**Kick-off: single-beam visible spectrophotometer**

Teaching labs and small water-testing labs measure how strongly liquids absorb one colour of light. They need a plain bench instrument that reads transmittance, absorbance and concentration. We plan 3,000 a year at a works cost of 400 euros or less.

**Measurement**
- Any wavelength from 400 to 900 nm, bandwidth 8 nm or narrower. The shown wavelength is true within 3 nm and stays put once set.
- Stray light below 0.5 %.
- A blank and three samples are loaded together and measured in turn without opening the instrument. Opening it to load must leave the detector dark.

**Fits**
- Glass cuvettes 12.5 x 12.5 x 45 mm, 10 mm path, beam 15 mm above the bottom. At least 10 mm must stand free to grip.
- IEC 60320 C14 mains inlet, 110 and 220 V; nine-pin serial socket.

**Bench and handling**
- Within 480 mm wide, 500 mm deep and 400 mm high, counting everything that moves in use. One person lifts it: 9 kg at most.
- Rooms at 5 to 35 °C. A 4 ml cuvette spilled while loading must not reach live parts.
- Careless hands put 0.5 N·m on the wavelength control and 50 N on the sample control, also at the ends of travel.
- A technician changes the lamp in 20 minutes with hand tools, without resetting the wavelength.
- Safety to IEC 61010-1.

**How we work**
We build bench instruments by hand assembly. There is no optical bench on the line: alignment must work with the instrument's own light and a reference filter. Tooling money is limited to 200,000 euros.

## Design

**What the readings demand**

Three needs set the optics: 400 to 900 nm, a band of 8 nm at most, and a wavelength true within 3 nm. I aim for 350 to 1,020 nm, so that the required range sits well inside the travel. A 6 V, 10 W halogen lamp and a silicon photodiode serve it, both cheap standard parts.

The mechanical cases are a forced end stop, a hard pull on the sample control, a spill, and a lamp change that must not disturb the optics.

**A light path that turns a corner**

A Littrow layout needs only one mirror, but its slits lie side by side, which puts the hot lamp next to the samples. I use two mirrors in a crossed Czerny-Turner layout. Light enters from the rear and leaves to the right, and the beams cross inside a box 117 mm square. The lamp stands at the rear left with a fan behind it; the sample chamber stands at the right.

The condenser has the lamp about 41 mm on one side and the slit about 67 mm on the other. 1/41 + 1/67 asks for f = 25 mm, a stock lens.

**Slits for a 6 nm band**

The grating has 1,200 lines/mm, a spacing of 833 nm. The mirrors have a 100 mm focal length and, tilted 15 degrees, focus at 96.6 mm. Slits 0.75 mm wide pass 0.75 / 96.6 x 833 = 6.5 nm at most, falling to 5.9 nm at 1,020 nm. Mirrors of 50 mm would double that; holding 8 nm would then need slits of about 0.46 mm and cost light.

**One turn for the whole spectrum**

The grating turns only 26.8 degrees over the range. A 59 mm dial radius fixed straight to it would give 0.04 mm per nanometre, which nobody can read. A stepper motor needs a driver and a reference sensor, and the cost target speaks against both. A screw and sine bar is linear, but needs a turns counter.

A brass cam on the knob shaft swings a 55 mm arm on the grating spindle. The knob turns 268 degrees, and the cam is cut so that the dial is linear: 0.4 degrees, or 0.41 mm, per nanometre.

Play matters most at the follower. 0.02 mm over 55 mm turns the grating enough for 0.6 nm, so both journals are finished to 5.98 mm and run in reamed 6 mm brass bushes. A spring holds the follower on the cam.

A wave washer presses with 40 N on two faces of about 4.6 mm mean radius. At a friction of 0.2 that gives about 74 N·mm, or 3.4 N at the knob's rim.

**Keeping out the second order**

A grating set to 900 nm also passes 450 nm. The arm therefore carries three coloured glasses through the lamp's beam, with no extra drive. They change near 530 and 880 nm. A 495 nm long-pass glass alone would fail at 1,020 nm, where it lets 510 nm through; a 610 nm glass covers that end. Bars 2 mm wide mask the seams and cost some light there, which the blank setting removes.

**Four cells and a dark detector**

A motorised changer loses on cost as well. A 6 mm rod pulls an acetal carriage along two guide rods, with four cells at 21 mm pitch and a 63 mm stroke. A sprung 6 mm ball marks each place. The cuvettes stand 17 mm above the rack.

The closed lid presses an aluminium vane down so that its 14 mm opening lies in the beam. When the lid rises, a spring lifts the vane 16 mm, 2 mm more than the opening.

**A steel floor carries the optics**

Hanging the optics in the plastic case would save brackets, but every lamp change would then move them. Everything optical stands on a 2 mm galvanised steel base, which also gives the mains parts an earthed plate. The ABS cover carries lid, windows, panel and the pull rod's bush, but no optics.

The monochromator box stands on three pillars, so an uneven floor can't twist it. A close hole and a slot place the box, and another pair places the chamber, on one beam line.

**Spending tool money on eight shapes**

- Cover, lid, knob, cap, chamber, carriage and rack are injection moulded. They need draft, even walls and slides for side holes.
- The monochromator box is die cast in aluminium. It replaces a machined block, and both bearing seats are reamed in one jig.
- The base is turret punched and bent. Brackets, frame, lamp cover and dial index are laser cut and bent, each in one gauge, so they need no dies.
- Shafts, bushes and mirror cells are turned. The cam is milled from a laser-cut blank.
- Lamp, lenses, mirrors, grating, filters, display, fan, enclosed power supply and fasteners are bought.

**Assembly and alignment**

1. Feet, mains parts, fan and supply go on the base.
2. The monochromator is built aside and screwed down, followed by lamp, condenser and lamp cover.
3. The chamber, with detector and shutter, drops its spigots into the base; the changer follows.
4. With the lamp lit, three screws behind each mirror set tilt, yaw and focus from outside the box.
5. The cover, complete with lid, display and board, is lowered and screwed on. A reading needs its closed lid, so only now do slots in the dial match the index on the monochromator box to the reference filter, through the opening under the knob. Knob and pull rod go on last.

**Check against the brief**

- **Transmittance, absorbance, concentration:** not shown. Display, keys and mode lamps are drawn; the photodiode, both boards' circuits and the firmware aren't in the model yet and have to be designed.
- **Range:** met, 350 to 1,020 nm by geometry; signal at the ends to be tested.
- **Bandwidth:** 6.5 nm at worst from the slits; mirror errors to be tested.
- **Wavelength within 3 nm, and holding its setting:** to be tested.
- **Stray light, dark detector:** to be tested.
- **Cuvettes:** met. Four places, the beam 15 mm above their floor, 17 mm free to grip.
- **Mains and serial:** met, with a bought C14 inlet, a 110/220 V selector and supply, and a D-sub 9 socket.
- **Size:** met. 428 mm wide; 441 mm deep with the rod out; about 315 mm high as the lid swings.
- **Mass:** to be weighed. The base is under 3.1 kg (0.195 m² x 2 mm of steel), the cover about 1 kg and the supply 0.32 kg.
- **5 to 35 °C:** to be tested.
- **Spill:** met for 4 ml in the chamber. A 6 mm drain takes it, and the screw bosses stand 3 mm above a floor of 126 x 154 mm, about 58 ml. The liquid drips onto the bench. A spill beside the chamber, on the cover, is to be tested.
- **Careless hands:** 0.5 N·m puts 28 N on a stop post at 18 mm radius, 17 MPa at its root, where die-cast A380 bears about 160 MPa. A 50 N pull gives at most 20 MPa in the changer frame's bend and 7 MPa in the rod's 3 mm neck; even annealed, these stainless steels yield only at about 200 MPa. Sideways on the knob's tip with the rod fully out, 50 N acts about 104 mm ahead of the carriage, as the bush floats, and bends the 6 mm rod with 50 x 104 / 21 = 248 MPa, which can leave annealed stainless 303 bent. The rod is therefore cold-drawn bar with a proof strength of at least 400 MPa, 1.6 times that stress. That case, the set screws, the pressed stop pin and the pressed rod knob are to be tested.
- **Lamp change:** met for the wavelength, which needs no resetting; the 20 minutes are to be tested. Rod, wavelength knob, cover and lamp cover must all come off, which is the price of one large cover. The dial stays on its shaft, and its index stays on the monochromator box, level with the dial and 1 mm off its rim. A line on the cover could come back 1 / 0.41 = 2.4 nm off, because the cover's screw holes have 1 mm of play.
- **IEC 61010-1:** to be tested.
- **Alignment without an optical bench:** provided for; to be tested on the line.
- **Cost and tooling:** not costed. The hand drives, bought supply, die-free sheet parts and eight main tools serve both, but the limits of 400 and 200,000 euros stay open until parts, labour and tools are priced.

A weak spot remains. The open lid stops on an edge with a lever of only 9.5 mm, so 10 N at its front edge becomes about 190 N there. The stress this puts in lid, cover and hinge must be worked out before release; if they can't bear it, the stop has to move farther from the hinge.

design.py (build123d, millimetres) builds the pieces and their assembly, and ends with product, the parts list, where each made piece names the folder of its shop programs. Its other words: bodies: what moves as one, the first standing still; joins: how the copies of a body hold; joints: a tree, each at 0 in the pose drawn; stops: copies that meet at the end of a range; followers: pushed along until they touch; springs: their two ends; cables: drawn only; order: each copy with the way it comes from, and how far; show: about six seconds of the product at work; bends: pressed aside as the other moves; yearly: how many are made in a year; spec: the ratings, loads, sizes and flows of such a product; tolerances: datums, sizes and fits that matter, by piece. Part 1 of 3:

FILE: design.py
"""Single-beam visible spectrophotometer, 350 to 1020 nm, with a hand-set grating and a four-cell changer."""
from functools import cache
from math import acos, asin, atan2, cos, degrees, radians, sin, sqrt, tan

from build123d import *


def slope(angle):
    return tan(radians(angle))


def polar(radius, angle, z=0):
    return Vector(radius * cos(radians(angle)), radius * sin(radians(angle)), z)


def heading(v):
    return degrees(atan2(v.Y, v.X))


def aim(at, way, x_dir=None):
    """A place whose z points along way."""
    return Plane(origin=at, x_dir=x_dir, z_dir=way).location


CUT = Mode.SUBTRACT
STAND = (Align.CENTER, Align.CENTER, Align.MIN)
HANG = (Align.CENTER, Align.CENTER, Align.MAX)
RIGHT, BACK, UP = Vector(1, 0, 0), Vector(0, 1, 0), Vector(0, 0, 1)
M3_CLOSE, M3_CLEAR, M3_LOOSE, M4_CLOSE, M4_CLEAR, M4_LOOSE, PILOT = 3.2, 3.4, 4, 4.3, 4.5, 5, 2.3
THICK, THIN = 2, 1  # sheet gauges; bends have an inside radius of one thickness

# Cover
WIDTH, DEPTH, RIM_Z, WALL, DRAFT = 420, 362, 15, 3, 0.75
NOSE_R, EDGE_R = 35, 4
CREASE_Y, CREASE_Z, DECK_ANGLE, CONSOLE_ANGLE = 204, 139, 3.2, 14
CONSOLE_W, CONSOLE_Y, CONSOLE_FOOT_Y = 211, 334, 349
RIDGE_Y, REAR_Z = 236, 132
RECESS_LEFT, RECESS_RIGHT, RECESS_W, RECESS_BOW, RECESS_Z = 51, 162, 74, 10, 124
WINDOW_X, WINDOW_L, WINDOW_W = 136.5, 29, 20
WELL_X, WELL_W, WELL_Y, SILL_Z = 298.5, 145, 192, 108
FINGER_W, FINGER_H, FINGER_DEPTH = 70, 12, 10
ROD_X, ROD_Z, NOTCH_W, NOTCH_DEPTH, NOTCH_R, ARCH_Z, ARCH_R = 288, 34, 46, 10, 13, 55, 35
SIDE_SCREW_Y, SIDE_SCREW_Z = (42, 331), 21
REAR_GAP_W, REAR_GAP_Z = 290, 106  # bares the rear plate
RIB_T, RIB_Y, RIB_GAP, CURB_H, DAM_H = 1, 22, 360, 8.3, 12

# Panel, in its own plane
PANEL = Pos(CONSOLE_W / 2, CREASE_Y, CREASE_Z) * Rot(CONSOLE_ANGLE, 0, 0) * Pos(0, 63.5)
FILM_L, FILM_W, FILM_T, FILM_SEAT = 154, 104, 0.26, 0.3
KEYS = [(36 * (i - 1.5), -36) for i in range(4)]
KEY_D, KEY_HOLE, KEY_RISE, KEY_TRAVEL = 19, 15, 0.35, 0.3
LAMPS, LAMP_D = [(-41, 10 + 9 * i) for i in range(4)], 3
LCD_AT, LCD_VIEW, LCD_SIZE = (0, 15.5), (61, 36), (70, 45)
SCREEN_AT, SCREEN_SIZE, SCREEN_T = (-3.5, LCD_AT[1]), (90, 57), 1  # the clear pane under the film
BOARD_T, BOARD_SIZE, BOARD_DROP, INSERT_D, INSERT_HOLE = 1.6, (150, 100), 9.5, 4, 6
BOARD_PLUGS = {"power": 22, "serial": 2, "detector": -18}  # along its right edge
BOARD_HOLES = [(-36, -44), (36, -44), (-66, 38), (66, 38)]

# Lid and knob
LID_W, LID_Z, LID_R, SKIN = 143, 139.5, 50, 2.5
HINGE_Y, HINGE_Z, HINGE_D, HINGE_L, LID_TAIL = 182, 131, 4, 172, 7.8
LID_END = HINGE_Y + LID_TAIL
KEEPER_X, KEEPER_T, KEEPER_SCREWS = WELL_W / 2 + 8, 1.5, 12
KEEPERS = [aim((WELL_X + s * KEEPER_X, HINGE_Y, HINGE_Z - HINGE_D / 2), -UP, s * BACK) for s in (-1, 1)]
KNOB = Vector(86, 117)
KNOB_D, KNOB_Z, KNOB_H, CAP_D, CAP_T, FLUTES = 43, 126, 20, 38, 2, 24
WEB_Z, HOOK_R, HOOK_W, PRY_W = 138, 16, 4, 4

# Optics: a crossed Czerny-Turner monochromator
BEAM_Y, BEAM_Z, LAMP_X = 102, 65, 115
FOCAL, GRATING_GAP, HALF_ANGLE, GROOVE_NM = 100, 70, 15, 1e6 / 1200
NM_LOW, NM_HIGH, NM_SET, DIAL_PER_NM = 350, 1020, 550, 0.4
SLIT_W, SLIT_H, FOIL, SLIT_SCREWS = 0.75, 2.5, 0.3, 28  # 0.75 passes a band of 6 nm
MIRROR_D, MIRROR_T, GRATING_SIZE = 25, 5, (6, 25, 25)
CROSS = Vector(LAMP_X, BEAM_Y)
SPAN = polar(GRATING_GAP, 2 * HALF_ANGLE)
PIVOT = CROSS + Vector(SPAN.Y, SPAN.Y)
MIRROR_BACK = SPAN.X - SPAN.Y
SLIT_OUT = FOCAL * cos(radians(HALF_ANGLE)) - MIRROR_BACK  # a tilted mirror focuses short
MIRRORS = [Pos(CROSS - BACK * MIRROR_BACK) * Rot(0, 0, 90 - HALF_ANGLE), Pos(CROSS - RIGHT * MIRROR_BACK) * Rot(0, 0, HALF_ANGLE)]
CONDENSER_Y, LAMP_Y, LAMP_REACH, SOCKET_T, SOCKET_SCREWS = 246, 282, 13.5, 8, 18
CONDENSER_D, CONDENSER_SEAT, COLLECTOR_D = 18, 1, 18
HOOD_X, HOOD_W, HOOD_L, HOOD_Z = 130, 96, 70, 92

# Monochromator box and wavelength drive
BOX_IN, BOX_Z, BOX_TOP, BOX_DRAFT = 45, 45, 91, 1.5
BOX_SIDE = BOX_IN + SLIT_OUT + 2 * (BEAM_Z - BOX_Z) * slope(BOX_DRAFT)
BOX_AT = CROSS + Vector(1, 1) * (SLIT_OUT - BOX_IN) / 2
EARS = [BOX_AT + Vector(s * (BOX_SIDE / 2 + 6), y) for s, y in ((-1, -47), (-1, 45), (1, 20))]
EAR_T, PORT_D, BAY_OUT, BAY_W, BAY_TOP, SINK_D = 6, 8, 27, 39, 85, 6.72
MOUNT_D, MOUNT_T, MOUNT_RIM, MOUNT_BORE, MOUNT_CUP_D, MOUNT_CUP = 28, 8, 1.5, 8, 12.2, 3
MOUNTS = [p * aim((-MIRROR_T - MOUNT_T, 0, BEAM_Z), RIGHT, -UP) for p in MIRRORS]
SLITS = [Pos(CROSS) * Rot(0, 0, a) * aim((SLIT_OUT, 0, BEAM_Z), (1, 0, slope(BOX_DRAFT)), BACK) for a in (90, 0)]
SHAFT_D, SHAFT_PLAY, SHAFT_FLAT = 6, 0.02, 2.4
SHAFT_Z, SHAFT_TOP, FLAT_L, CLIP_Z = 83, 140, 4.1, 85.1
BUSH_D, BUSH_FIT, BUSH_L, BUSH_FLANGE, BUSH_COLLAR = 9, 9.04, 15, 12, 3
CAM_Z, CAM_T, HUB_D, HUB_T, HUB_PCD, SET_Z = 103, 3, 26, 11, 19, 7.5
FLATS_Z = (CAM_Z + CAM_T + SET_Z, WEB_Z - HUB_T + SET_Z)
PIVOT_Z, END_PLAY, SEAT_D, SEAT_L, SPINDLE_FLAT_L = 99, 0.25, 20, 20, 10
DIAL_Z, ARM_Z, SEAT_Z = CAM_Z + CAM_T + HUB_T, PIVOT_Z + HUB_T, BEAM_Z + GRATING_SIZE[2] / 2
DIAL_D, TICK_R, TICK_NM = 120, 59, 5
INDEX_AT, INDEX_Z = Vector(KNOB.X + DIAL_D / 2 + 1, KNOB.Y), BOX_TOP + 5  # its tip, just off the dial's rim, and its seat
INDEX_W, INDEX_SCREWS = WINDOW_W + 4, [(25, -7), (25, 7)]
ARM_L, ARM_START, PIN_D, PIN_HOLE, PIN_L, STOP_R, POST_D = 55, 22, 4, 3.97, 10, 18, 5
FLAG_ANGLE, FLAG_R, FILTER_SIZE = -47, 83, (20, 18, 2)
SPRING_EYE, ANCHOR = Vector(23, 9), Vector(130, 72)
HUB_HOLES = [polar(HUB_PCD / 2, a) for a in (60, 180, 300)]

# Sample chamber, changer and shutter
BASE_Z, FOOT_H = 14, 12
CHAMBER_W, CHAMBER_FRONT, CHAMBER_BACK = 131, 22.5, 182
FLOOR_Z = BASE_Z + SKIN
FRAME_Z = FLOOR_Z + 3  # on bosses, above a spill
GASKET_W, GASKET_T, SILL_GAP = 5, 5, 1.2
LEDGE_Z = SILL_Z - WALL - 0.7 * GASKET_T
WALL_X = CHAMBER_W / 2 + (BEAM_Z - BASE_Z) * slope(DRAFT)
INLET_PORT = aim((WELL_X - WALL_X, BEAM_Y, BEAM_Z), -RIGHT)
OUTLET_PORT = aim((WELL_X + WALL_X, BEAM_Y, BEAM_Z), (1, 0, -slope(DRAFT)), BACK)
SEAL_D, SEAL_BORE, SEAL_T, LENS_D = 22, 14, 3, 12.7
SNOUT_L = WELL_X - WALL_X - (LAMP_X + SLIT_OUT + FOIL) - 0.7 * SEAL_T
HOUSING, HOUSING_L, HOUSING_W = aim(OUTLET_PORT.position, RIGHT, BACK), 61, 48
DETECTOR_SIZE, DETECTOR_LIFT, DETECTOR_RIM, SHIELD_SCREWS = (50, 38), 25.5, 31, HOUSING_L + 5
DETECTOR_HOLES, LEAD_NOTCH = [(-20, 6), (20, 13)], 3.6
DETECTOR = HOUSING * Pos(0, 0, DETECTOR_LIFT + BOARD_T) * Rot(180, 0, 0)
CUVETTE, CUVETTE_H, POCKET, CELL_PITCH, RACK_H = 12.5, 45, 12.65, 21, 28  # standard 10 mm cuvette
CELLS = [CELL_PITCH * (i - 1.5) for i in range(4)]
STROKE, CELL_Z = 3 * CELL_PITCH, BEAM_Z - 15
CARRIAGE = Pos(ROD_X, BEAM_Y - CELLS[0])
CARRIAGE_W, CARRIAGE_L, CARRIAGE_Z, RACK_Z = 48, 80, 25, CELL_Z - 3
RACK_SCREWS = [(-18, -20), (18, 20)]
ROD_D, GUIDE_GAP, GUIDE_L, ROD_THREAD = 6, 32, CARRIAGE_L + STROKE, 10
ROD_Y, GRIP_L, GRIP_D, KNURL_L, KNURL_HOLE = 5, 19, 18, 12, 5.9
END_WALL, NUT_Y = 3.5, -16
ROD_L = CARRIAGE.position.Y + NUT_Y - END_WALL - ROD_Y
FRAME_W, FRAME_SCREWS = 78, [(x, y) for x in (-32, 32) for y in (-55, 55)]
BALL_D, DETENT_D = 6, 3.5
BALL_Z = FRAME_Z + THICK + sqrt(BALL_D**2 - DETENT_D**2) / 2
DETENT_L = RACK_Z - SKIN - BALL_Z - 2.1  # the ball nests in the spring's end
LEAF_W = 6
VANE_X, VANE_Z, VANE_LIFT, VANE_STUD, CUP_Z = WELL_X + WALL_X - SKIN - 4.7, 20.5, 16, 30, 39
SPACER_T, SPACER_NECK = 4, THICK + 0.3
DRAIN, CUP, DRAIN_D, SPIGOT_D, SPIGOT_Z = Vector(ROD_X - 20, BEAM_Y), Vector(VANE_X, BEAM_Y), 6, 10, BASE_Z - 5
CUP_FLOOR = SPIGOT_Z + SKIN

# Base and mains
BASE_IN, PLATE_Y, PLATE_Z, FLANGE_Z = 3.5, 357.3, 111, 28
FEET = [(x, y) for x in (17, WIDTH - 17) for y in (50, 343)]
FAN, SERIAL, SWITCH, INLET = (aim((x, PLATE_Y, 52), BACK, RIGHT) for x in (LAMP_X, 200, 275, 322))
FAN_SIZE, FAN_T, FAN_SCREWS = 60, 15, [(x, y) for x in (-25, 25) for y in (-25, 25)]
SERIAL_CUT, SERIAL_SCREWS, SWITCH_CUT, INLET_CUT, INLET_SCREWS = (19.8, 11.2), 25, (19.2, 13), (27.5, 31.5), 36
PAD_SIZE, PAD_H = (44, 20), 5  # embossed pads keep the mains parts off the floor
SUPPLY, SUPPLY_SIZE, SUPPLY_SCREWS = Vector(320, 252, BASE_Z + PAD_H), (97, 99, 36), 55
SELECTOR, SELECTOR_CUT, SELECTOR_SCREWS = Vector(238, 293, BASE_Z + PAD_H), (14, 8), 28
PADS = [(SELECTOR, 0), *[(SUPPLY + p, 90) for p in (RIGHT * -SUPPLY_SCREWS / 2, RIGHT * SUPPLY_SCREWS / 2)]]
EARTH = Vector(370, 330, BASE_Z)
SADDLES = [Pos(210, 324, BASE_Z) * Rot(0, 0, -90), Pos(392, 165, BASE_Z) * Rot(0, 0, 180)]
VENT, VENT_PITCH, FLOOR_VENTS = (40, 4), 8, [(LAMP_X - 5, LAMP_Y, 6), (225, 245, 8)]
LAMP_FOOT = Vector(LAMP_X + LAMP_REACH + SOCKET_T, LAMP_Y, BASE_Z)
HOOD = Vector(HOOD_X, CONDENSER_Y + 1 + HOOD_L / 2, BASE_Z)
CONDENSER = Vector(LAMP_X, CONDENSER_Y, BASE_Z)
LAMP_SCREWS = [Vector(15, y) for y in (-10, 10)]
HOOD_SCREWS = [Vector(s * (HOOD_W / 2 + 9), 0) for s in (-1, 1)]
CONDENSER_SCREWS = [Vector(x, -14) for x in (-20, 50)]


def pair(gap):
    return [(-gap / 2, 0), (gap / 2, 0)]


def grating_angle(nm):
    return degrees(asin(nm / (2 * GROOVE_NM * cos(radians(HALF_ANGLE)))))


def arm_angle(nm):
    return heading(KNOB - PIVOT) - ARM_START - grating_angle(nm) + grating_angle(NM_LOW)


def knob_angle(nm):
    return (nm - NM_SET) * DIAL_PER_NM


def cam_point(nm, stock=0):
    """Where the follower touches the cam at this wavelength: the dial is linear."""
    before, centre, after = ((PIVOT - KNOB + polar(ARM_L, arm_angle(n))).rotate(Axis.Z, -knob_angle(n)) for n in (nm - 1, nm, nm + 1))
    return centre + (after - before).normalized().rotate(Axis.Z, -90) * (PIN_D / 2 - stock)


CAM_NM = range(NM_LOW - 25, NM_HIGH + 26, 20)
STOP_ANGLE = heading(cam_point(CAM_NM[0]).normalized() + cam_point(CAM_NM[-1]).normalized())
STOP_LEAD = 2 * degrees(asin((PIN_D + POST_D) / 4 / STOP_R))
POSTS = [KNOB + polar(STOP_R, STOP_ANGLE + knob_angle(nm) + s * STOP_LEAD) for nm, s in ((NM_LOW, -1), (NM_HIGH, 1))]
TICKS = [(-knob_angle(nm), 16 if nm % 50 == 0 else 10 if nm % 10 == 0 else 6) for nm in range(NM_LOW, NM_HIGH + 1, TICK_NM)]
TILT_SCREWS = [p * aim((-BAY_OUT - h.X * slope(BOX_DRAFT), h.Y, BEAM_Z - h.X), -RIGHT) for p in MIRRORS for h in HUB_HOLES]  # of three, the upper sets tilt, the lower two yaw, all together focus
ARM = Pos(PIVOT) * Rot(0, 0, arm_angle(NM_SET))
GRATING = Pos(PIVOT) * Rot(0, 0, heading(CROSS - PIVOT) - grating_angle(NM_SET))
ARM_HUB = GRATING * Pos(0, 0, PIVOT_Z) * Rot(0, 0, 90)
ARM_HOLES = [(ARM.inverse() * ARM_HUB * Pos(h - UP * PIVOT_Z)).position for h in HUB_HOLES]
SPRING_WAY = ((ARM * Pos(SPRING_EYE)).position - ANCHOR).normalized()
SPRING_FROM = ANCHOR + UP * (ARM_Z + THICK / 2) + SPRING_WAY * PIN_D / 2
SPRING_TO = (ARM * Pos(SPRING_EYE)).position + UP * (ARM_Z + THICK / 2) - SPRING_WAY * 3.5
SPRING_L = (SPRING_TO - SPRING_FROM).length
LID_STOP = Vector(WELL_Y + (CREASE_Z - SILL_Z) * slope(DRAFT) - HINGE_Y, CREASE_Z - (CREASE_Y - WELL_Y) * slope(DECK_ANGLE) - HINGE_Z)
LID_OPEN = round(90 - heading(LID_STOP) + degrees(acos((LID_Z - HINGE_Z) / LID_STOP.length)), 1)


def block(x, y, length, width, z0, z1, draft=0.0, radius=0.0):
    """A block of this size at z0 that narrows by draft toward z1."""
    if draft < 0:
        more = abs(z1 - z0) * slope(-draft)
        return block(x, y, length + 2 * more, width + 2 * more, z1, z0, -draft, radius and radius + more)
    with BuildPart() as part:
        with BuildSketch(Plane((x, y, z0), RIGHT, UP * (z1 - z0))):
            if radius:
                RectangleRounded(length, width, radius)
            else:
                Rectangle(length, width)
        extrude(amount=abs(z1 - z0), taper=draft)
    return part.part


def peg(d, z0, z1, draft=0.0):
    """A round peg on the z axis, d across at z0, that narrows by draft toward z1."""
    return turned((0, z0), (d / 2, z0), (d / 2 - abs(z1 - z0) * slope(draft), z1), (0, z1))


def outline(*corners):
    """A face through corners (u, v) or (u, v, radius)."""
    with BuildSketch() as sketch:
        with BuildLine():
            Polyline([c[:2] for c in corners], close=True)
        make_face()
        for u, v, radius in (c for c in corners if len(c) == 3):
            fillet(sketch.vertices().sort_by_distance((u, v, 0))[0], radius)
    return sketch.sketch


def turned(*corners):
    """A solid of revolution through corners (r, z)."""
    with BuildPart() as part:
        with BuildSketch(Plane.XZ):
            add(outline(*corners))
        revolve(axis=Axis.Z)
    return part.part


def prism(plane, width, *corners):
    """An outline on a plane, drawn out evenly to both sides."""
    with BuildPart() as part:
        with BuildSketch(plane):
            add(outline(*corners))
        extrude(amount=width / 2, both=True)
    return part.part


def angle(plane, width, u, v, foot, leg, t=THICK):
    """A strip bent once: its outer corner at (u, v), foot along u and leg along v, both signed."""
    a, b = t * foot / abs(foot), t * leg / abs(leg)
    return prism(plane, width, (u, v, 2 * t), (u + foot, v), (u + foot, v + b), (u + a, v + b, t), (u + a, v + leg), (u, v + leg))


def case_half(inset, console):
    """A left half of the cover's body, inset from its outside: with the console, or with the hump only."""
    rise = lambda y: CREASE_Z + (y - CREASE_Y) * slope(CONSOLE_ANGLE)
    hump = lambda y: rise(RIDGE_Y) + (y - RIDGE_Y) * (REAR_Z - rise(RIDGE_Y)) / (DEPTH - RIDGE_Y)
    lean = lambda z: (z - RIM_Z) * slope(DRAFT)
    nose_z, rear_y = CREASE_Z - CREASE_Y * slope(DECK_ANGLE), DEPTH - lean(REAR_Z)
    crest = [(CONSOLE_FOOT_Y, hump(CONSOLE_FOOT_Y)), (CONSOLE_Y, rise(CONSOLE_Y))] if console else [(RIDGE_Y, rise(RIDGE_Y))]
    with BuildPart() as part:
        with BuildSketch(Plane.YZ) as side:
            add(outline((lean(0), 0), (DEPTH - lean(0), 0), (rear_y, hump(rear_y)), *crest, (CREASE_Y, CREASE_Z), (lean(nose_z), nose_z)))
            if inset:
                offset(amount=-inset, kind=Kind.INTERSECTION)
            fillet(side.vertices().sort_by_distance((0, nose_z, 0))[0], NOSE_R - inset)
        extrude(amount=CONSOLE_W + 9 if console else WIDTH - CONSOLE_W - 9, dir=RIGHT)
        add(block(WIDTH / 2, DEPTH / 2, WIDTH - 2 * inset, 2 * DEPTH, RIM_Z, rise(DEPTH), DRAFT), mode=Mode.INTERSECT)
        if console:
            with Locations(aim((CONSOLE_W - inset, RIDGE_Y, rise(RIDGE_Y)), (0, rise(RIDGE_Y) - REAR_Z, DEPTH - RIDGE_Y), RIGHT)):
                add(block(WIDTH / 2, 0, WIDTH, DEPTH, -inset, 60, -2), mode=CUT)
        flanks = [e for f in part.faces() if 0.9 < abs(f.normal_at().X) < 0.99999 for e in f.edges()]
        edges = [e for e in flanks if e.center().Z > (RIM_Z if e.center().X < 9 else hump(e.center().Y)) + 1]
        across = part.edges().filter_by(Axis.X)
        edges += [across.sort_by_distance((0, DEPTH, REAR_Z))[0], *across.filter_by_position(Axis.Z, rise(CONSOLE_Y) - 9, rise(DEPTH))]
        fillet(edges, EDGE_R - inset)
    return part.part


def case(inset):
    with BuildPart() as part:
        add(case_half(inset, True))
        add(case_half(inset, False).mirror(Plane.YZ.offset(WIDTH / 2)))
    return part.part


def recess(grow):
    """The knob's recess, grown all round."""
    half, height, lean = RECESS_W / 2, 20, 8
    with BuildPart() as part:
        with BuildSketch(Plane((0, KNOB.Y, RECESS_Z + height), RIGHT, -UP)) as plan:
            with BuildLine():
                sides = Polyline((RECESS_LEFT + RECESS_BOW, -half), (RECESS_RIGHT, -half), (RECESS_RIGHT, half), (RECESS_LEFT + RECESS_BOW, half))
                ThreePointArc(sides @ 1, (RECESS_LEFT, 0), sides @ 0)
            make_face()
            fillet(plan.vertices(), 9)
            offset(amount=grow + height * slope(lean))
        extrude(amount=height + grow, taper=lean)
        fillet(part.edges().group_by(Axis.Z)[0], 1.5 + grow)
    return part.part


def notch(grow):
    """The arched scoop round the rod's knob, grown all round."""
    with BuildPart() as part:
        add(block(ROD_X, NOTCH_DEPTH - NOTCH_W / 2, NOTCH_W + 2 * grow, NOTCH_W + 2 * grow, 0, SILL_Z, 0, NOTCH_R + grow))
        add(aim((ROD_X, 0, ARCH_Z - ARCH_R), BACK, -UP) * peg(2 * (ARCH_R + grow), 0, 2 * NOTCH_DEPTH, 8), mode=Mode.INTERSECT)
    return part.part


def round_tub(grow, z0, z1, draft=0.0):
    """A block with the outline that the sample chamber has at its ledge, grown all round."""
    grow += (LEDGE_Z - BASE_Z) * slope(DRAFT)
    return block(WELL_X, (CHAMBER_FRONT + CHAMBER_BACK) / 2, CHAMBER_W + 2 * grow, CHAMBER_BACK - CHAMBER_FRONT + 2 * grow, z0, z1, draft, EDGE_R + grow)


@cache
def cover_room():
    """The hollow under the cover."""
    with BuildPart() as part:
        add(case(WALL))
        add(recess(WALL), mode=CUT)
        add(notch(WALL), mode=CUT)
        add(block(WELL_X, 0, WELL_W + 2 * SKIN, 2 * (WELL_Y + SKIN), SILL_Z - WALL, LID_Z, -DRAFT), mode=CUT)
        add(block(ROD_X, 0, FINGER_W + 2 * WALL, 2 * (FINGER_DEPTH + WALL), SILL_Z - FINGER_H - WALL, SILL_Z, -2), mode=CUT)
        for s in (-1, 1):  # ribs seat the cover on the base's side flanges and rear plate
            add(block(WIDTH / 2 + s * WIDTH / 2, RIB_Y, 16, RIB_T, FLANGE_Z, REAR_Z, -0.5), mode=CUT)
            add(block(WIDTH / 2 + s * RIB_GAP / 2, DEPTH, 1.5 * RIB_T, 20, PLATE_Z, CREASE_Z, -0.5), mode=CUT)
    return part.part


SIDE_SCREWS = [aim((x + s * (SIDE_SCREW_Z - 4.5 - RIM_Z) * slope(DRAFT), y, SIDE_SCREW_Z), -s * RIGHT) for x, s in ((0, 1), (WIDTH, -1)) for y in SIDE_SCREW_Y]
ROD_BUSH, ROD_BUSH_D, ROD_BUSH_HOLE = aim((ROD_X, NOTCH_DEPTH, ROD_Z), BACK), 10, 10.6  # the bush centres itself on the rod


def hinge_slot():
    """The seat of the hinge rod in the walls of the lid well, open downward."""
    with BuildPart() as part:
        with BuildSketch(Plane.YZ.offset(WELL_X)), Locations((HINGE_Y, HINGE_Z)):
            Circle(HINGE_D / 2)
            Polygon((-HINGE_D / 2, 0), (-3.5, SILL_Z - 5 - HINGE_Z), (3.5, SILL_Z - 5 - HINGE_Z), (HINGE_D / 2, 0), align=None)
        extrude(amount=WELL_W / 2 + 4, both=True)
        add(block(WELL_X, HINGE_Y, WELL_W - 3, 20, SILL_Z - 2 * WALL, LID_Z, -3), mode=CUT)
    return part.part


def make_cover(drilled=True):
    with BuildPart() as part:
        add(case(0))
        add(recess(0), mode=CUT)
        fillet([e for e in part.edges(Select.NEW)], 1.5)
        add(cover_room(), mode=CUT)
        add(notch(0), mode=CUT)
        # lid well, whose sill drains over the front wall, and finger recess
        add(block(WELL_X, 0, WELL_W, 2 * WELL_Y, SILL_Z, LID_Z, -DRAFT), mode=CUT)
        add(round_tub(SILL_GAP, SILL_Z - WALL, SILL_Z, -3), mode=CUT)
        add(block(ROD_X, 0, FINGER_W, 2 * FINGER_DEPTH, SILL_Z - FINGER_H, SILL_Z, -2), mode=CUT)
        # dial window, and the way to the dial's screws; a full recess overflows before its curb
        add(block(WINDOW_X, KNOB.Y, WINDOW_L, WINDOW_W, RECESS_Z, RECESS_Z - WALL, 3), mode=CUT)
        with Locations(KNOB):
            add(peg(HUB_D + 7.5, RECESS_Z, RECESS_Z + CURB_H, 1))
            add(peg(HUB_D + 3, RECESS_Z + CURB_H, RECESS_Z - WALL, 1), mode=CUT)
        # seats of film and pane; openings for display, keys and lamps
        with BuildSketch(Plane(PANEL).offset(-FILM_SEAT)):
            Rectangle(FILM_L + 0.6, FILM_W + 0.6)
        with BuildSketch(Plane(PANEL).offset(-FILM_SEAT - SCREEN_T)), Locations(SCREEN_AT):
            Rectangle(SCREEN_SIZE[0] + 0.8, SCREEN_SIZE[1] + 0.8)
        extrude(amount=2, dir=UP, mode=CUT)
        with BuildSketch(Plane(PANEL)):
            with Locations(LCD_AT):
                Rectangle(LCD_SIZE[0] + 1, LCD_SIZE[1] + 2.5)
            with Locations(KEYS[:-1]):
                Circle(KEY_HOLE / 2)
            with Locations(LAMPS):
                Circle(3)
        extrude(amount=WALL + 1, dir=-UP, mode=CUT)
        if drilled:  # the last key's hole takes the gate away
            add(PANEL * Pos(KEYS[-1]) * peg(KEY_HOLE, 0, -WALL - 1), mode=CUT)
        with BuildPart():  # upright bosses that end in the board's plane
            with Locations([p.position for p in spots(PANEL, BOARD_HOLES, -BOARD_DROP + 3)]):
                add(peg(8.4, 4.5, -5, 1))
            split(bisect_by=Plane(PANEL).offset(-BOARD_DROP))
        for boss in spots(PANEL, BOARD_HOLES, -BOARD_DROP):
            seat = turned((0, 0), (INSERT_D / 2, 0), (INSERT_D / 2, INSERT_HOLE), (0, INSERT_HOLE + 0.3 * INSERT_D))
            add(boss * seat if drilled else Pos(at(boss, 0, 0, INSERT_HOLE / 2)) * peg(2.3, -3.6, 2.9, 1), mode=CUT)
        with Locations((WELL_X, HINGE_Y)), Locations(pair(WELL_W - 2.5)):  # dams shut the foot of the hinge slots
            add(block(0, 0, 4.5, 11, SILL_Z, SILL_Z + DAM_H, 1))
        add(hinge_slot(), mode=CUT)
        with Locations(KEEPERS), Locations(pair(KEEPER_SCREWS)):
            add(peg(6.6, -7, 0, 1))
            add(peg(PILOT, 0, -7), mode=CUT)
        add(block(WIDTH / 2, DEPTH, REAR_GAP_W, 30, RIM_Z, REAR_GAP_Z, 3), mode=CUT)
        with Locations(SIDE_SCREWS):
            Cylinder(M4_LOOSE / 2, 3 * WALL, mode=CUT)
        with Locations(ROD_BUSH):
            Cylinder(ROD_BUSH_HOLE / 2, 3 * WALL, mode=CUT)
    return part.part


def lid_body(inset, width):
    """What lies under the lid's curved top, inset from its outside."""
    centre = Vector(sqrt(LID_R**2 - (SILL_Z - LID_Z + LID_R) ** 2), LID_Z - LID_R)
    with BuildPart() as part:
        with BuildSketch(Plane.YZ), Locations(centre):
            Circle(LID_R - inset)
            Rectangle(WELL_Y, 2 * (LID_R - inset), align=(Align.MIN, Align.CENTER))
        extrude(amount=width, both=True)
        add(block(0, 0, width, 2 * (LID_END - inset), SILL_Z, LID_Z + 1, DRAFT), mode=Mode.INTERSECT)
        sides = [e for e in part.edges() if abs(e.center().X) > width / 3 and e.center().Z > SILL_Z + 1 and e.center().Y < HINGE_Y]
        fillet([*sides, part.edges().sort_by_distance((0, LID_END, LID_Z))[0]], EDGE_R - inset)
    return part.part


LID_RIM = [(-50, SILL_Z), (50, SILL_Z), (HINGE_Y - 20, HINGE_Z - 6), (WELL_Y + 60, HINGE_Z - 6), (WELL_Y + 60, 0), (-50, 0)]


def lid_gap():
    """The open back of the lid, under its rounded tail."""
    return block(0, LID_END, LID_W - 2 * SKIN - 2, 4 * SKIN, HINGE_Z - 6, LID_Z - EDGE_R - 0.2, 3)


def make_lid():
    with BuildPart() as part:
        add(lid_body(0, LID_W))
        add(lid_body(SKIN, LID_W - 2 * SKIN), mode=CUT)
        add(prism(Plane.YZ, 2 * LID_W, *LID_RIM), mode=CUT)
        add(lid_gap(), mode=CUT)
        add(block(0, HINGE_Y - 6.5, CHAMBER_W - 5, 1.6, LID_Z - SKIN, HINGE_Z - 5, DRAFT))  # light trap
        with Locations(aim((0, HINGE_Y, HINGE_Z), RIGHT)):
            Cylinder(HINGE_D / 2 + 0.1, 2 * LID_W, mode=CUT)
    return part.part


def make_hinge_rod():
    with BuildPart() as part:
        Cylinder(HINGE_D / 2, HINGE_L)
    return part.part


def make_hinge_keeper():
    with BuildPart() as part:
        add(angle(Plane.YZ, KEEPER_SCREWS + 9, HINGE_L / 2 - KEEPER_X + 2 * KEEPER_T + 0.3, KEEPER_T, -13.3, -6.2, KEEPER_T))  # its lip stops the rod's end
        with Locations(pair(KEEPER_SCREWS)):
            Hole(M3_CLEAR / 2)
    return part.part


def make_panel_film():
    with BuildPart() as part:
        Box(FILM_L, FILM_W, FILM_T, align=STAND)
        with Locations(KEYS):
            add(peg(KEY_D + 0.2, FILM_T + KEY_RISE, FILM_T, -45))
            add(peg(KEY_D, KEY_RISE, 0, -45), mode=CUT)
        with BuildSketch():  # the display window is bonded under these fields and shuts them
            with Locations(LCD_AT):
                RectangleRounded(*LCD_VIEW, 1.2)
            with Locations(LAMPS):
                Circle(LAMP_D / 2)
        extrude(amount=FILM_T, mode=CUT)
    return part.part


def make_display_window():
    return block(0, 0, *SCREEN_SIZE, 0, SCREEN_T, 0, 1)


def make_knob():
    web = WEB_Z - KNOB_Z
    with BuildPart() as part:
        add(peg(KNOB_D, 0, KNOB_H, 1.5))
        fillet(part.edges().sort_by(Axis.Z)[-1], 1)
        add(turned((0, 0), (KNOB_D / 2 + 0.6, 0), (KNOB_D / 2 + 0.5, 2, 1.5), (KNOB_D / 2 - 1, 3.5), (0, 3.5)))  # bead at the rim
        with PolarLocations(KNOB_D / 2 + 1.4, FLUTES):
            add(peg(4.4, 6, KNOB_H, -2), mode=CUT)
        add(peg(KNOB_D - 2 * SKIN, 0, web, 2), mode=CUT)
        add(peg(CAP_D - 2, KNOB_H, web + SKIN, 1), mode=CUT)
        add(peg(CAP_D, KNOB_H, KNOB_H - CAP_T), mode=CUT)
        add(peg(SHAFT_D + 0.1, web, KNOB_H), mode=CUT)
        with Locations(HUB_HOLES):  # screwed to a metal hub
            add(peg(M3_CLEAR, web, KNOB_H), mode=CUT)
        with PolarLocations(HOOK_R - 1.2, 2):  # for the cap's hooks
            add(block(0, 0, 2.5, HOOK_W + 0.3, web, KNOB_H), mode=CUT)
        add(block(0, 0, PRY_W + 1, CAP_D - 0.6, KNOB_H - CAP_T, web + SKIN, 1), mode=CUT)  # no ledge under the cap's pry notch
    return part.part


def make_knob_cap():
    catch = WEB_Z - (KNOB_Z + KNOB_H - CAP_T)
    hook = [(-1.1, 0), (0, 0), (0, catch), (0.45, catch - 0.45), (-0.3, catch - 2.5), (-0.9, catch - 2.5)]
    with BuildPart() as part:
        with PolarLocations(HOOK_R, 2):  # snap hooks, ramped so that the cap pries off
            add(prism(Plane.XZ, 2 * HOOK_W, *hook))
        add(block(0, 0, CAP_D, HOOK_W, 0, 2 * catch, 1), mode=Mode.INTERSECT)
        add(turned((0, 0), (CAP_D / 2 - 0.4, 0), (CAP_D / 2 - 0.4, CAP_T, 0.3), (0, CAP_T)))
        with Locations((0, CAP_D / 2)):  # pry notch, undercut for a blade
            add(prism(Plane.YZ, PRY_W, (0, 0), (0, CAP_T), (-1.6, CAP_T), (-1.6, 1.1), (-3.2, 0)), mode=CUT)
    return part.part


PANE_T, ENGRAVE = 1.5, 0.3


def make_dial_window():
    return block(0, 0, WINDOW_L + 10, WINDOW_W + 10, 0, PANE_T)


def make_dial(marked=True):
    with BuildPart() as part:
        with BuildSketch():
            Circle(DIAL_D / 2)
            Circle(SHAFT_D / 2 + 0.1, mode=CUT)
            with PolarLocations(HUB_PCD / 2, 3, 60):  # slots for calibration
                SlotOverall(M3_CLEAR + 1.6, M3_CLEAR, rotation=90, mode=CUT)
        extrude(amount=THIN)
        if marked:
            with BuildSketch(Plane.XY.offset(THIN)):
                for length in {length for _, length in TICKS}:
                    with Locations([Rot(0, 0, turn) * Pos(TICK_R - length / 2, 0) for turn, own in TICKS if own == length]):
                        Rectangle(length, 0.2)
            extrude(amount=-ENGRAVE, mode=CUT)
    return part.part


def make_dial_index():
    """It stands on the monochromator box, level with the dial, and stays there when the cover comes off."""
    top = DIAL_Z + THIN - INDEX_Z
    with BuildPart() as part:
        add(prism(Plane.XZ, INDEX_W, (0, top), (19, top, 2 * THIN), (19, THIN, THIN), (30, THIN), (30, 0), (18, 0, 2 * THIN), (18, top - THIN, THIN), (0, top - THIN)))
        with Locations(INDEX_SCREWS):
            Hole(M3_CLEAR / 2)
        with Locations((0, 0, top)):
            Box(8, 0.2, ENGRAVE, align=HANG, mode=CUT)
    return part.part


BEARINGS = [(KNOB, CAM_Z), (PIVOT, PIVOT_Z)]
ANCHOR_BOSS, ANCHOR_L = 5, 25


def bay(inset, top):
    """A bay of the box behind a mirror, its wall square to that mirror."""
    depth = BAY_OUT + (BEAM_Z - BOX_Z) * slope(BOX_DRAFT) - inset
    return block(-depth / 2, 0, depth, BAY_W - 2 * inset, BOX_Z, top, BOX_DRAFT, 5.5 - inset)


def box_plan():
    with BuildSketch() as plan:
        with Locations(BOX_AT):
            RectangleRounded(BOX_SIDE, BOX_SIDE, 7)
        with Locations(EARS):
            RectangleRounded(18, 14, 2)
        with Locations(MIRRORS):
            add(Pos(0, 0, -BOX_Z) * bay(0, BOX_TOP).faces().sort_by(Axis.Z)[0])
    return plan.sketch


def make_monochromator_box(machined=True):
    roof = BOX_TOP - WALL
    with BuildPart() as part:
        add(block(BOX_AT.X, BOX_AT.Y, BOX_SIDE, BOX_SIDE, BOX_Z, BOX_TOP, BOX_DRAFT, 7))
        fillet(part.edges().group_by(Axis.Z)[-1], 4)
        for ear in EARS:
            add(block(ear.X, ear.Y, 18, 14, BOX_Z, BOX_Z + EAR_T, 3, 2))
        with Locations(MIRRORS):
            add(bay(0, BAY_TOP))
            add(bay(WALL, BAY_TOP - WALL), mode=CUT)
        with BuildPart(mode=CUT) as room:  # the slit walls are thicker, for their threads
            add(block(BOX_AT.X - 0.75, BOX_AT.Y - 0.75, BOX_SIDE - 2 * WALL - 1.5, BOX_SIDE - 2 * WALL - 1.5, BOX_Z, roof, BOX_DRAFT, 3))
            fillet(room.edges().group_by(Axis.Z)[-1], 1.5)
        for centre, top in BEARINGS:
            with Locations(centre):
                add(peg(16, roof, top - BUSH_COLLAR, 2))
                if top - BUSH_L < roof:
                    add(peg(16, roof, top - BUSH_L + 0.5, 5))
                add(peg(BUSH_D, BEAM_Z, top) if machined else peg(BUSH_D - 0.5, top - BUSH_L, top, 3), mode=CUT)
        with Locations(POSTS):  # end stops of the knob
            add(peg(POST_D + 2 * (CAM_Z + CAM_T - PIN_L - BOX_TOP) * slope(2), BOX_TOP, CAM_Z - 3, 2))
        with Locations(ANCHOR):
            add(peg(9, BOX_TOP, BOX_TOP + ANCHOR_BOSS, 3))
            add(peg(PIN_D, roof, CAM_Z) if machined else peg(PIN_D - 0.4, BOX_TOP + ANCHOR_BOSS, roof, 3.5), mode=CUT)
        with Locations(INDEX_AT), Locations(INDEX_SCREWS):  # blind, to keep light out
            add(peg(8.4, BOX_TOP, INDEX_Z, 3))
            if machined:
                add(peg(3, INDEX_Z, INDEX_Z - 6.5), mode=CUT)
        if machined:
            with Locations(TILT_SCREWS):  # the sunk heads centre the mounts
                add(peg(M3_CLEAR, 0, -WALL - 1), mode=CUT)
                add(peg(SINK_D + 1, 0.5, -2, 45), mode=CUT)
            with Locations(EARS):
                add(peg(4, BOX_Z, BOX_Z + EAR_T), mode=CUT)
            with Locations(SLITS):
                Cylinder(PORT_D / 2, 12, mode=CUT)
                with Locations(pair(SLIT_SCREWS)):
                    Cylinder(1.5, 12, mode=CUT)
    return part.part


def make_box_plate():
    with BuildPart() as part:
        with BuildSketch():
            add(box_plan())
            with Locations(EARS):
                Circle(M4_CLEAR / 2, mode=CUT)
        extrude(amount=THIN)
    return part.part


SLIT_PLATE = (38, 22)


def make_slit():
    with BuildPart() as part:
        with BuildSketch():
            RectangleRounded(*SLIT_PLATE, 2)
            SlotOverall(SLIT_H, SLIT_W, rotation=90, mode=CUT)
            with Locations(pair(SLIT_SCREWS)):
                Circle(M3_CLOSE / 2, mode=CUT)
        extrude(amount=FOIL)
    return part.part


MIRROR_SEAT_D = MIRROR_D + 0.1


def make_mirror_mount():
    """A cell: the mirror lies in its front, a spring in its back, and three screws draw it against that spring."""
    with BuildPart() as part:
        Cylinder(MOUNT_D / 2, MOUNT_T + MOUNT_RIM, align=STAND)
        add(peg(MIRROR_SEAT_D, MOUNT_T, MOUNT_T + MOUNT_RIM), mode=CUT)
        add(peg(MOUNT_CUP_D, 0, MOUNT_CUP), mode=CUT)
        Hole(MOUNT_BORE / 2)
        with Locations(HUB_HOLES):
            Hole(1.5)
    return part.part


BREAK = 0.3  # chamfer on turned ends
JOURNAL = (SHAFT_D - SHAFT_PLAY) / 2
BUSH_PROFILE = [(BUSH_D / 2 - BREAK, 0), (BUSH_FIT / 2, BREAK), (BUSH_FIT / 2, BUSH_L - BUSH_COLLAR), (BUSH_FLANGE / 2, BUSH_L - BUSH_COLLAR), (BUSH_FLANGE / 2, BUSH_L)]
SPINDLE_Z, COLLAR_Z, SPINDLE_TOP, TAP_DEPTH = SEAT_Z - SEAT_L, PIVOT_Z - BUSH_L - END_PLAY, ARM_Z + THICK, 8
SPINDLE_PROFILE = [(SEAT_D / 2, SPINDLE_Z), (SEAT_D / 2, COLLAR_Z), (JOURNAL, COLLAR_Z), (JOURNAL, SPINDLE_TOP - BREAK), (JOURNAL - BREAK, SPINDLE_TOP)]
SHAFT_L, GROOVE_D, GROOVE_W = SHAFT_TOP - SHAFT_Z, 5, 0.75


def make_bush():
    with BuildPart() as part:
        add(turned((0, 0), *BUSH_PROFILE, (0, BUSH_L)))
        Hole(SHAFT_D / 2)
    return part.part


def make_grating_spindle():
    with BuildPart() as part:
        add(turned((0, SPINDLE_Z), *SPINDLE_PROFILE, (0, SPINDLE_TOP)))
        # the grating's seat: its face sets the rulings on the axis, its shoulder sets them upright
        add(block(SEAT_D / 2 - GRATING_SIZE[0], 0, SEAT_D, 2 * SEAT_D, SPINDLE_Z, SEAT_Z), mode=CUT)
        # the flat for the hub's set screw clocks the arm to that seat
        add(block(0, SHAFT_FLAT + SHAFT_D / 2, SHAFT_D, SHAFT_D, SPINDLE_TOP - SPINDLE_FLAT_L, SPINDLE_TOP), mode=CUT)
    return part.part


def make_knob_shaft():
    with BuildPart() as part:
        Cylinder(JOURNAL, SHAFT_L, align=STAND)
        chamfer(part.edges().filter_by(GeomType.CIRCLE), BREAK)
        with BuildSketch(Plane.XY.offset(CLIP_Z - SHAFT_Z)):  # for a DIN 6799 clip
            Circle(SHAFT_D)
            Circle(GROOVE_D / 2, mode=CUT)
        extrude(amount=GROOVE_W, mode=CUT)
        # short flats take the set screws of cam and knob; their flanks fix the wave washer's squeeze and the knob's height
        with Locations([(SHAFT_FLAT + SHAFT_D / 2, 0, z - SHAFT_Z) for z in FLATS_Z]):
            Box(SHAFT_D, SHAFT_D, FLAT_L, mode=CUT)
    return part.part


def make_hub():
    with BuildPart() as part:
        Cylinder(HUB_D / 2, HUB_T, align=STAND)
        Hole(SHAFT_D / 2)
        with Locations(HUB_HOLES):
            Hole(1.5)
        with Locations(aim((0, 0, SET_Z), RIGHT)):
            Cylinder(2, HUB_D, align=STAND, mode=CUT)
    return part.part


def cam_face(stock=0):
    points = [cam_point(nm, stock) for nm in [CAM_NM[0] - 6 * stock, *CAM_NM[1:-1], CAM_NM[-1] + 6 * stock]]
    with BuildSketch() as plan:
        with BuildLine():
            for i in range(0, len(points) - 2, 2):
                ThreePointArc(*points[i:i + 3])
            Line(points[-1], points[0])
        make_face()
    return plan.sketch


def make_cam():
    with BuildPart() as part:
        extrude(cam_face(), CAM_T, UP)
        Hole(SHAFT_D / 2)
        with Locations(HUB_HOLES):
            Hole(M3_CLEAR / 2)
        with Locations(polar(STOP_R, STOP_ANGLE)):
            Hole(PIN_HOLE / 2)
    return part.part


def make_arm(reamed=True):
    with BuildPart() as part:
        with BuildSketch(Plane.XY.offset(ARM_Z)):
            Circle(HUB_D / 2 + 1)
            with Locations((ARM_L / 2, 0)):
                SlotCenterToCenter(ARM_L, 12)
            with Locations((SPRING_EYE.X, SPRING_EYE.Y / 2)):
                SlotCenterToCenter(SPRING_EYE.Y, 7, rotation=90)
        extrude(amount=THICK)
        with Locations(Rot(0, 0, FLAG_ANGLE)):  # the flag carries the filters through the lamp's beam
            add(angle(Plane.XZ, 14, FLAG_R, ARM_Z + THICK, -FLAG_R, BEAM_Z - ARM_Z))
        with BuildSketch(Plane(FLAG)):
            RectangleRounded(3 * FILTER_SIZE[0] + 4, FILTER_SIZE[1] + 4, 2)
        extrude(amount=-THICK)
        with Locations(FLAG), GridLocations(FILTER_SIZE[0], 0, 3, 1):  # bars between the windows mask the glasses' seams
            add(block(0, 0, FILTER_SIZE[0] - THICK, FILTER_SIZE[1] - 6, 0, -THICK, 0, 1), mode=CUT)
        with Locations(ARM_HOLES[1:]):
            add(peg(M3_CLEAR, ARM_Z, DIAL_Z), mode=CUT)
        with Locations(SPRING_EYE):
            add(peg(2.5, ARM_Z, DIAL_Z), mode=CUT)
        if reamed:
            for centre, d in (((0, 0), SHAFT_D), ((ARM_L, 0), PIN_HOLE), (ARM_HOLES[0], M3_CLOSE)):  # one jig sets the arm's length and angle
                add(Pos(centre) * peg(d, ARM_Z, DIAL_Z), mode=CUT)
    return part.part


FLAG = Rot(0, 0, FLAG_ANGLE) * aim((FLAG_R, 0, BEAM_Z), RIGHT, BACK)


def tub_room():
    return block(WELL_X, (CHAMBER_FRONT + CHAMBER_BACK) / 2, CHAMBER_W - 2 * SKIN * (1 - slope(DRAFT)), CHAMBER_BACK - CHAMBER_FRONT - 2 * SKIN, FLOOR_Z, LID_Z + 5, -DRAFT, EDGE_R - SKIN)


HOUSING_BOSSES = [*[(x, -y, DETECTOR_LIFT) for x, y in DETECTOR_HOLES], *[(x, y, DETECTOR_RIM) for x, y in pair(SHIELD_SCREWS)]]


def detector_housing():
    with BuildPart() as part:
        add(block(0, 0, HOUSING_L, HOUSING_W, -1, DETECTOR_RIM, DRAFT, 4))
        add(block(0, 0, HOUSING_L - 2 * SKIN, HOUSING_W - 2 * SKIN, -1, DETECTOR_RIM, -DRAFT, 1.5), mode=CUT)
        add(block(0, -HOUSING_W / 2, LEAD_NOTCH, 12, DETECTOR_RIM - LEAD_NOTCH, DETECTOR_RIM, -2), mode=CUT)  # the shield pinches the lead here, against pull and light
        for x, y, top in HOUSING_BOSSES:
            with Locations((x, y)):
                add(peg(8.4, -1, top, DRAFT))
                add(peg(INSERT_D, top, top - INSERT_HOLE), mode=CUT)
                add(peg(INSERT_D, top - INSERT_HOLE, 0.4, 0.6), mode=CUT)
    return part.part


def make_chamber():
    top = LID_Z - SKIN - 1.2
    with BuildPart() as part:
        add(round_tub(0, LEDGE_Z, BASE_Z, DRAFT))
        add(round_tub(0, LEDGE_Z, LID_Z, 0.55))
        add(round_tub(GASKET_W, LEDGE_Z, LEDGE_Z - 2, 3))  # ledge for the gasket
        add(round_tub(GASKET_W - 2 * slope(3), LEDGE_Z - 2, LEDGE_Z - SKIN, 85))
        add(tub_room(), mode=CUT)
        with BuildPart(mode=Mode.INTERSECT):  # the rim stands inside the lid's skirt
            add(prism(Plane.YZ, 2 * WIDTH, (0, 0), (WELL_Y, 0), (WELL_Y, top), (38, top, 20), (0, top - 19)))
        add(block(WELL_X, HINGE_Y - 0.4, WELL_W, 6, HINGE_Z - 3, top, -4), mode=CUT)  # clears the hinge rod
        with Locations(INLET_PORT):  # snout with the lens seat
            add(peg(SEAL_D - 3, -1, SNOUT_L, DRAFT))
            add(peg(LENS_D + 0.2, 0, SNOUT_L, -DRAFT), mode=CUT)
            Cylinder(5, 3 * SKIN, mode=CUT)
        add(HOUSING * detector_housing())
        with Locations(OUTLET_PORT):
            add(peg(COLLECTOR_D + 3.2, 0, 2.5, 2))
            add(peg(COLLECTOR_D + 0.1, 0, 2.5, -2), mode=CUT)
            Cylinder(SEAL_BORE / 2, 3 * SKIN, mode=CUT)
            with Locations((0, VANE_STUD)):
                Cylinder(M3_CLEAR / 2, 3 * SKIN, mode=CUT)
        with Locations(DRAIN, CUP):  # two spigots through the base set the chamber on the beam
            add(peg(SPIGOT_D, BASE_Z, SPIGOT_Z, 1))
        with Locations(DRAIN):  # a spill leaves under the instrument; the changer frame shades the hole
            add(peg(DRAIN_D, SPIGOT_Z, FLOOR_Z, -1), mode=CUT)
        with Locations(CUP):  # cup for the shutter's spring
            add(peg(SPIGOT_D, FLOOR_Z, CUP_Z, 0.6))
            add(peg(4.9, CUP_FLOOR, CUP_Z, -0.55), mode=CUT)
        with Locations(aim((ROD_X, CHAMBER_FRONT, ROD_Z), BACK)):
            Cylinder(ROD_D / 2 + 0.5, 3 * SKIN, mode=CUT)
        with Locations((ROD_X, BEAM_Y)), Locations(FRAME_SCREWS):
            add(peg(10, FLOOR_Z, FRAME_Z, 2))
            add(peg(M4_LOOSE, BASE_Z, FRAME_Z, -1), mode=CUT)
    return part.part


def make_well_gasket():
    """Soft closed-cell foam, squeezed by 30% between the chamber's ledge and the cover's sill."""
    with BuildPart() as part:
        add(round_tub(GASKET_W, 0, GASKET_T))
        add(round_tub(0, 0, GASKET_T), mode=CUT)
    return part.part


def make_port_seal():
    """At the slit it is squeezed by 30%; at the shutter it is a light baffle that stands just clear of the vane."""
    with BuildPart() as part:
        Cylinder(SEAL_D / 2, SEAL_T, align=STAND)
        Hole(SEAL_BORE / 2)
    return part.part


def make_detector_shield():
    with BuildPart() as part:
        with BuildSketch():
            RectangleRounded(SHIELD_SCREWS + 9, HOUSING_W, 4)
            with Locations(pair(SHIELD_SCREWS)):
                Circle(M3_CLEAR / 2, mode=CUT)
        extrude(amount=THIN)
    return part.part


def bare_board(size, holes):
    with BuildPart() as part:
        Box(*size, BOARD_T, align=STAND)
        with Locations(holes):
            Hole(1.6)
    return part.part


def make_detector_board():
    return bare_board(DETECTOR_SIZE, DETECTOR_HOLES)


def make_processor_board():
    return bare_board(BOARD_SIZE, BOARD_HOLES)


def make_shutter():
    stud = BEAM_Z + VANE_STUD
    tip = 5
    side = [(1.4, VANE_Z - 4), (1.4, VANE_Z), (2.1, VANE_Z), (2.1, CUP_Z + 1.5), (13, CUP_Z + 1.5, 2), (13, stud + 5, 5), (tip, LID_Z - 4 * tip), (tip, LID_Z - SKIN - tip)]
    with BuildPart() as part:
        with BuildSketch():
            add(outline(*side, *[(-u, *rest) for u, *rest in side[::-1]]))
            with Locations((0, LID_Z - SKIN - tip)):
                Circle(tip)
            with Locations((0, BEAM_Z)):
                Circle(SEAL_BORE / 2, mode=CUT)
            with Locations((0, stud - (VANE_LIFT - 1) / 2)):
                SlotOverall(VANE_LIFT + 1 + 5, 5.3, rotation=90, mode=CUT)
        extrude(amount=THICK)
    return part.part


SPACER_PROFILE = [(5, 0), (5, SPACER_T), (2.5, SPACER_T), (2.5, SPACER_T + SPACER_NECK)]


def make_shutter_guide():
    with BuildPart() as part:
        add(turned((0, 0), *SPACER_PROFILE, (0, SPACER_T + SPACER_NECK)))
        Hole(1.55)
    return part.part


def make_changer_frame(drilled=True):
    end, top = GUIDE_L / 2, ROD_Z + 8
    side = [(end + THICK, FRAME_Z, 2 * THICK), (end + THICK, top), (end, top), (end, FRAME_Z + THICK, THICK)]
    with BuildPart() as part:
        add(prism(Plane.YZ, FRAME_W, *side, *[(-u, *rest) for u, *rest in side[::-1]]))
        with Locations(FRAME_SCREWS):
            add(peg(M4_CLEAR, FRAME_Z, ROD_Z), mode=CUT)
        if drilled:
            with Locations([(0, y) for y in CELLS]):  # detent seats
                add(peg(DETENT_D, FRAME_Z, ROD_Z), mode=CUT)
        with Locations(aim((0, 0, ROD_Z), -BACK, RIGHT)):
            add(peg(ROD_D + 2, 0, GUIDE_L), mode=CUT)
            with Locations(pair(GUIDE_GAP)):
                Hole(M3_CLEAR / 2)
    return part.part

def make_guide_rod():
    with BuildPart() as part:
        Cylinder(ROD_D / 2, GUIDE_L)
        chamfer(part.edges().filter_by(GeomType.CIRCLE), BREAK)
        for s in (-1, 1):
            add(peg(3, s * GUIDE_L / 2, s * (GUIDE_L / 2 - TAP_DEPTH)), mode=CUT)
            add(peg(2.5, s * GUIDE_L / 2, s * (GUIDE_L / 2 - TAP_DEPTH - 2)), mode=CUT)
    return part.part


def carriage_room():
    with BuildPart() as part:
        add(block(0, 0, CARRIAGE_W - 2 * SKIN, CARRIAGE_L - 2 * END_WALL, CARRIAGE_Z, RACK_Z - SKIN, DRAFT, 1))
        add(block(0, NUT_Y + 0.75, 11.5, 9.5, ROD_Z - 6.5, RACK_Z, -DRAFT), mode=CUT)
    return part.part


def carriage_bores():
    """One bore guides the carriage; the other only stops it turning."""
    with BuildPart() as part:
        with BuildSketch(Plane.XZ):
            with Locations((-GUIDE_GAP / 2, ROD_Z)):
                Circle(ROD_D / 2 + 0.1)
            with Locations((GUIDE_GAP / 2, ROD_Z)):
                SlotOverall(ROD_D + 1.2, ROD_D + 0.2)
        extrude(amount=CARRIAGE_L / 2, both=True)
    return part.part


def rod_socket():
    """The pull rod bears in the carriage's front wall too, so that side loads spare its stud."""
    with BuildPart() as part:
        with Locations(aim((0, 0, ROD_Z), BACK)):
            add(peg(ROD_D + 0.2, -CARRIAGE_L / 2, NUT_Y - END_WALL))
            add(peg(M4_CLEAR, NUT_Y - END_WALL, NUT_Y + 7, 0.6))
    return part.part


def make_carriage():
    lean = (RACK_Z - CARRIAGE_Z) * slope(DRAFT)
    half = CARRIAGE_W / 2
    with BuildPart() as part:
        add(prism(Plane.XZ, CARRIAGE_L, (-half, CARRIAGE_Z), (half, CARRIAGE_Z), (half - lean, RACK_Z, 2), (lean - half, RACK_Z, 2)))
        add(carriage_room(), mode=CUT)
        add(peg(11, RACK_Z - SKIN, FRAME_Z + THICK + 0.8, 0.6))  # tube for the detent's ball and spring
        add(peg(BALL_D + 0.2, FRAME_Z + THICK, RACK_Z - SKIN, 0.55), mode=CUT)
        with Locations(RACK_SCREWS):
            add(peg(8.4, RACK_Z - SKIN, RACK_Z - 8, 1))
            add(peg(INSERT_D, RACK_Z, RACK_Z - INSERT_HOLE), mode=CUT)
        add(block(0, NUT_Y + 1.7, 7.1, 3.4, ROD_Z - 4.1, RACK_Z, -0.55), mode=CUT)  # traps an M4 nut
        add(carriage_bores(), mode=CUT)
        add(rod_socket(), mode=CUT)
    return part.part


TOWER_W, LEAF_BACK, BEAM_WINDOW = 17.5, 10.2, (8, 14)
LEAF_Z, LEAF_TOE, STAKE_Y, STAKE_D, STAKE_HEAD, STAKE_H = RACK_Z + 1.1, -3, 2.5, 2, 3.4, 0.9


def leaf_seat():
    return block(0, 1.5, LEAF_W + 0.3, 10, LEAF_Z + FOIL, RACK_Z, -3)


def make_rack(staked=True):
    top = CELL_Z + RACK_H
    with BuildPart() as part:
        add(block(0, 2.2, CARRIAGE_W - 2, STROKE + 23, RACK_Z, CELL_Z, 2, 2))
        add(block(0, 2.2, TOWER_W, STROKE + 22, CELL_Z, top, 0.55, 1))
        with Locations([(0, y) for y in CELLS]):
            add(block(0, 0, POCKET, POCKET, CELL_Z, top, -0.5), mode=CUT)  # cuvette holder, beam 15 above its floor
            add(block(0, 0, POCKET, POCKET, top - 1.6, top, -30), mode=CUT)
            add(block(0, LEAF_BACK - 2.2, 10, 6, RACK_Z, top, -0.55), mode=CUT)  # room for the leaf
            add(leaf_seat(), mode=CUT)
        with Locations([(0, y + STAKE_Y, LEAF_Z) for y in CELLS]):  # studs, staked hot over the leaves
            add(peg(STAKE_D, FOIL, 0 if staked else -STAKE_H * (STAKE_HEAD / STAKE_D) ** 2))
            if staked:
                add(peg(STAKE_HEAD, 0, -STAKE_H))
        for s in (-1, 1):
            with Locations([aim((0, y, BEAM_Z), s * RIGHT, BACK) for y in CELLS]):
                add(block(0, 0, *BEAM_WINDOW, 0, TOWER_W, 0, 3), mode=CUT)
        with Locations(RACK_SCREWS):
            add(peg(M3_CLEAR, RACK_Z, CELL_Z), mode=CUT)
    return part.part


LEAF_R = 2
LEAF_PATH = [(LEAF_TOE, FOIL / 2), (LEAF_BACK, FOIL / 2), (CUVETTE / 2 - 0.2, 23), (9, 29.5)]
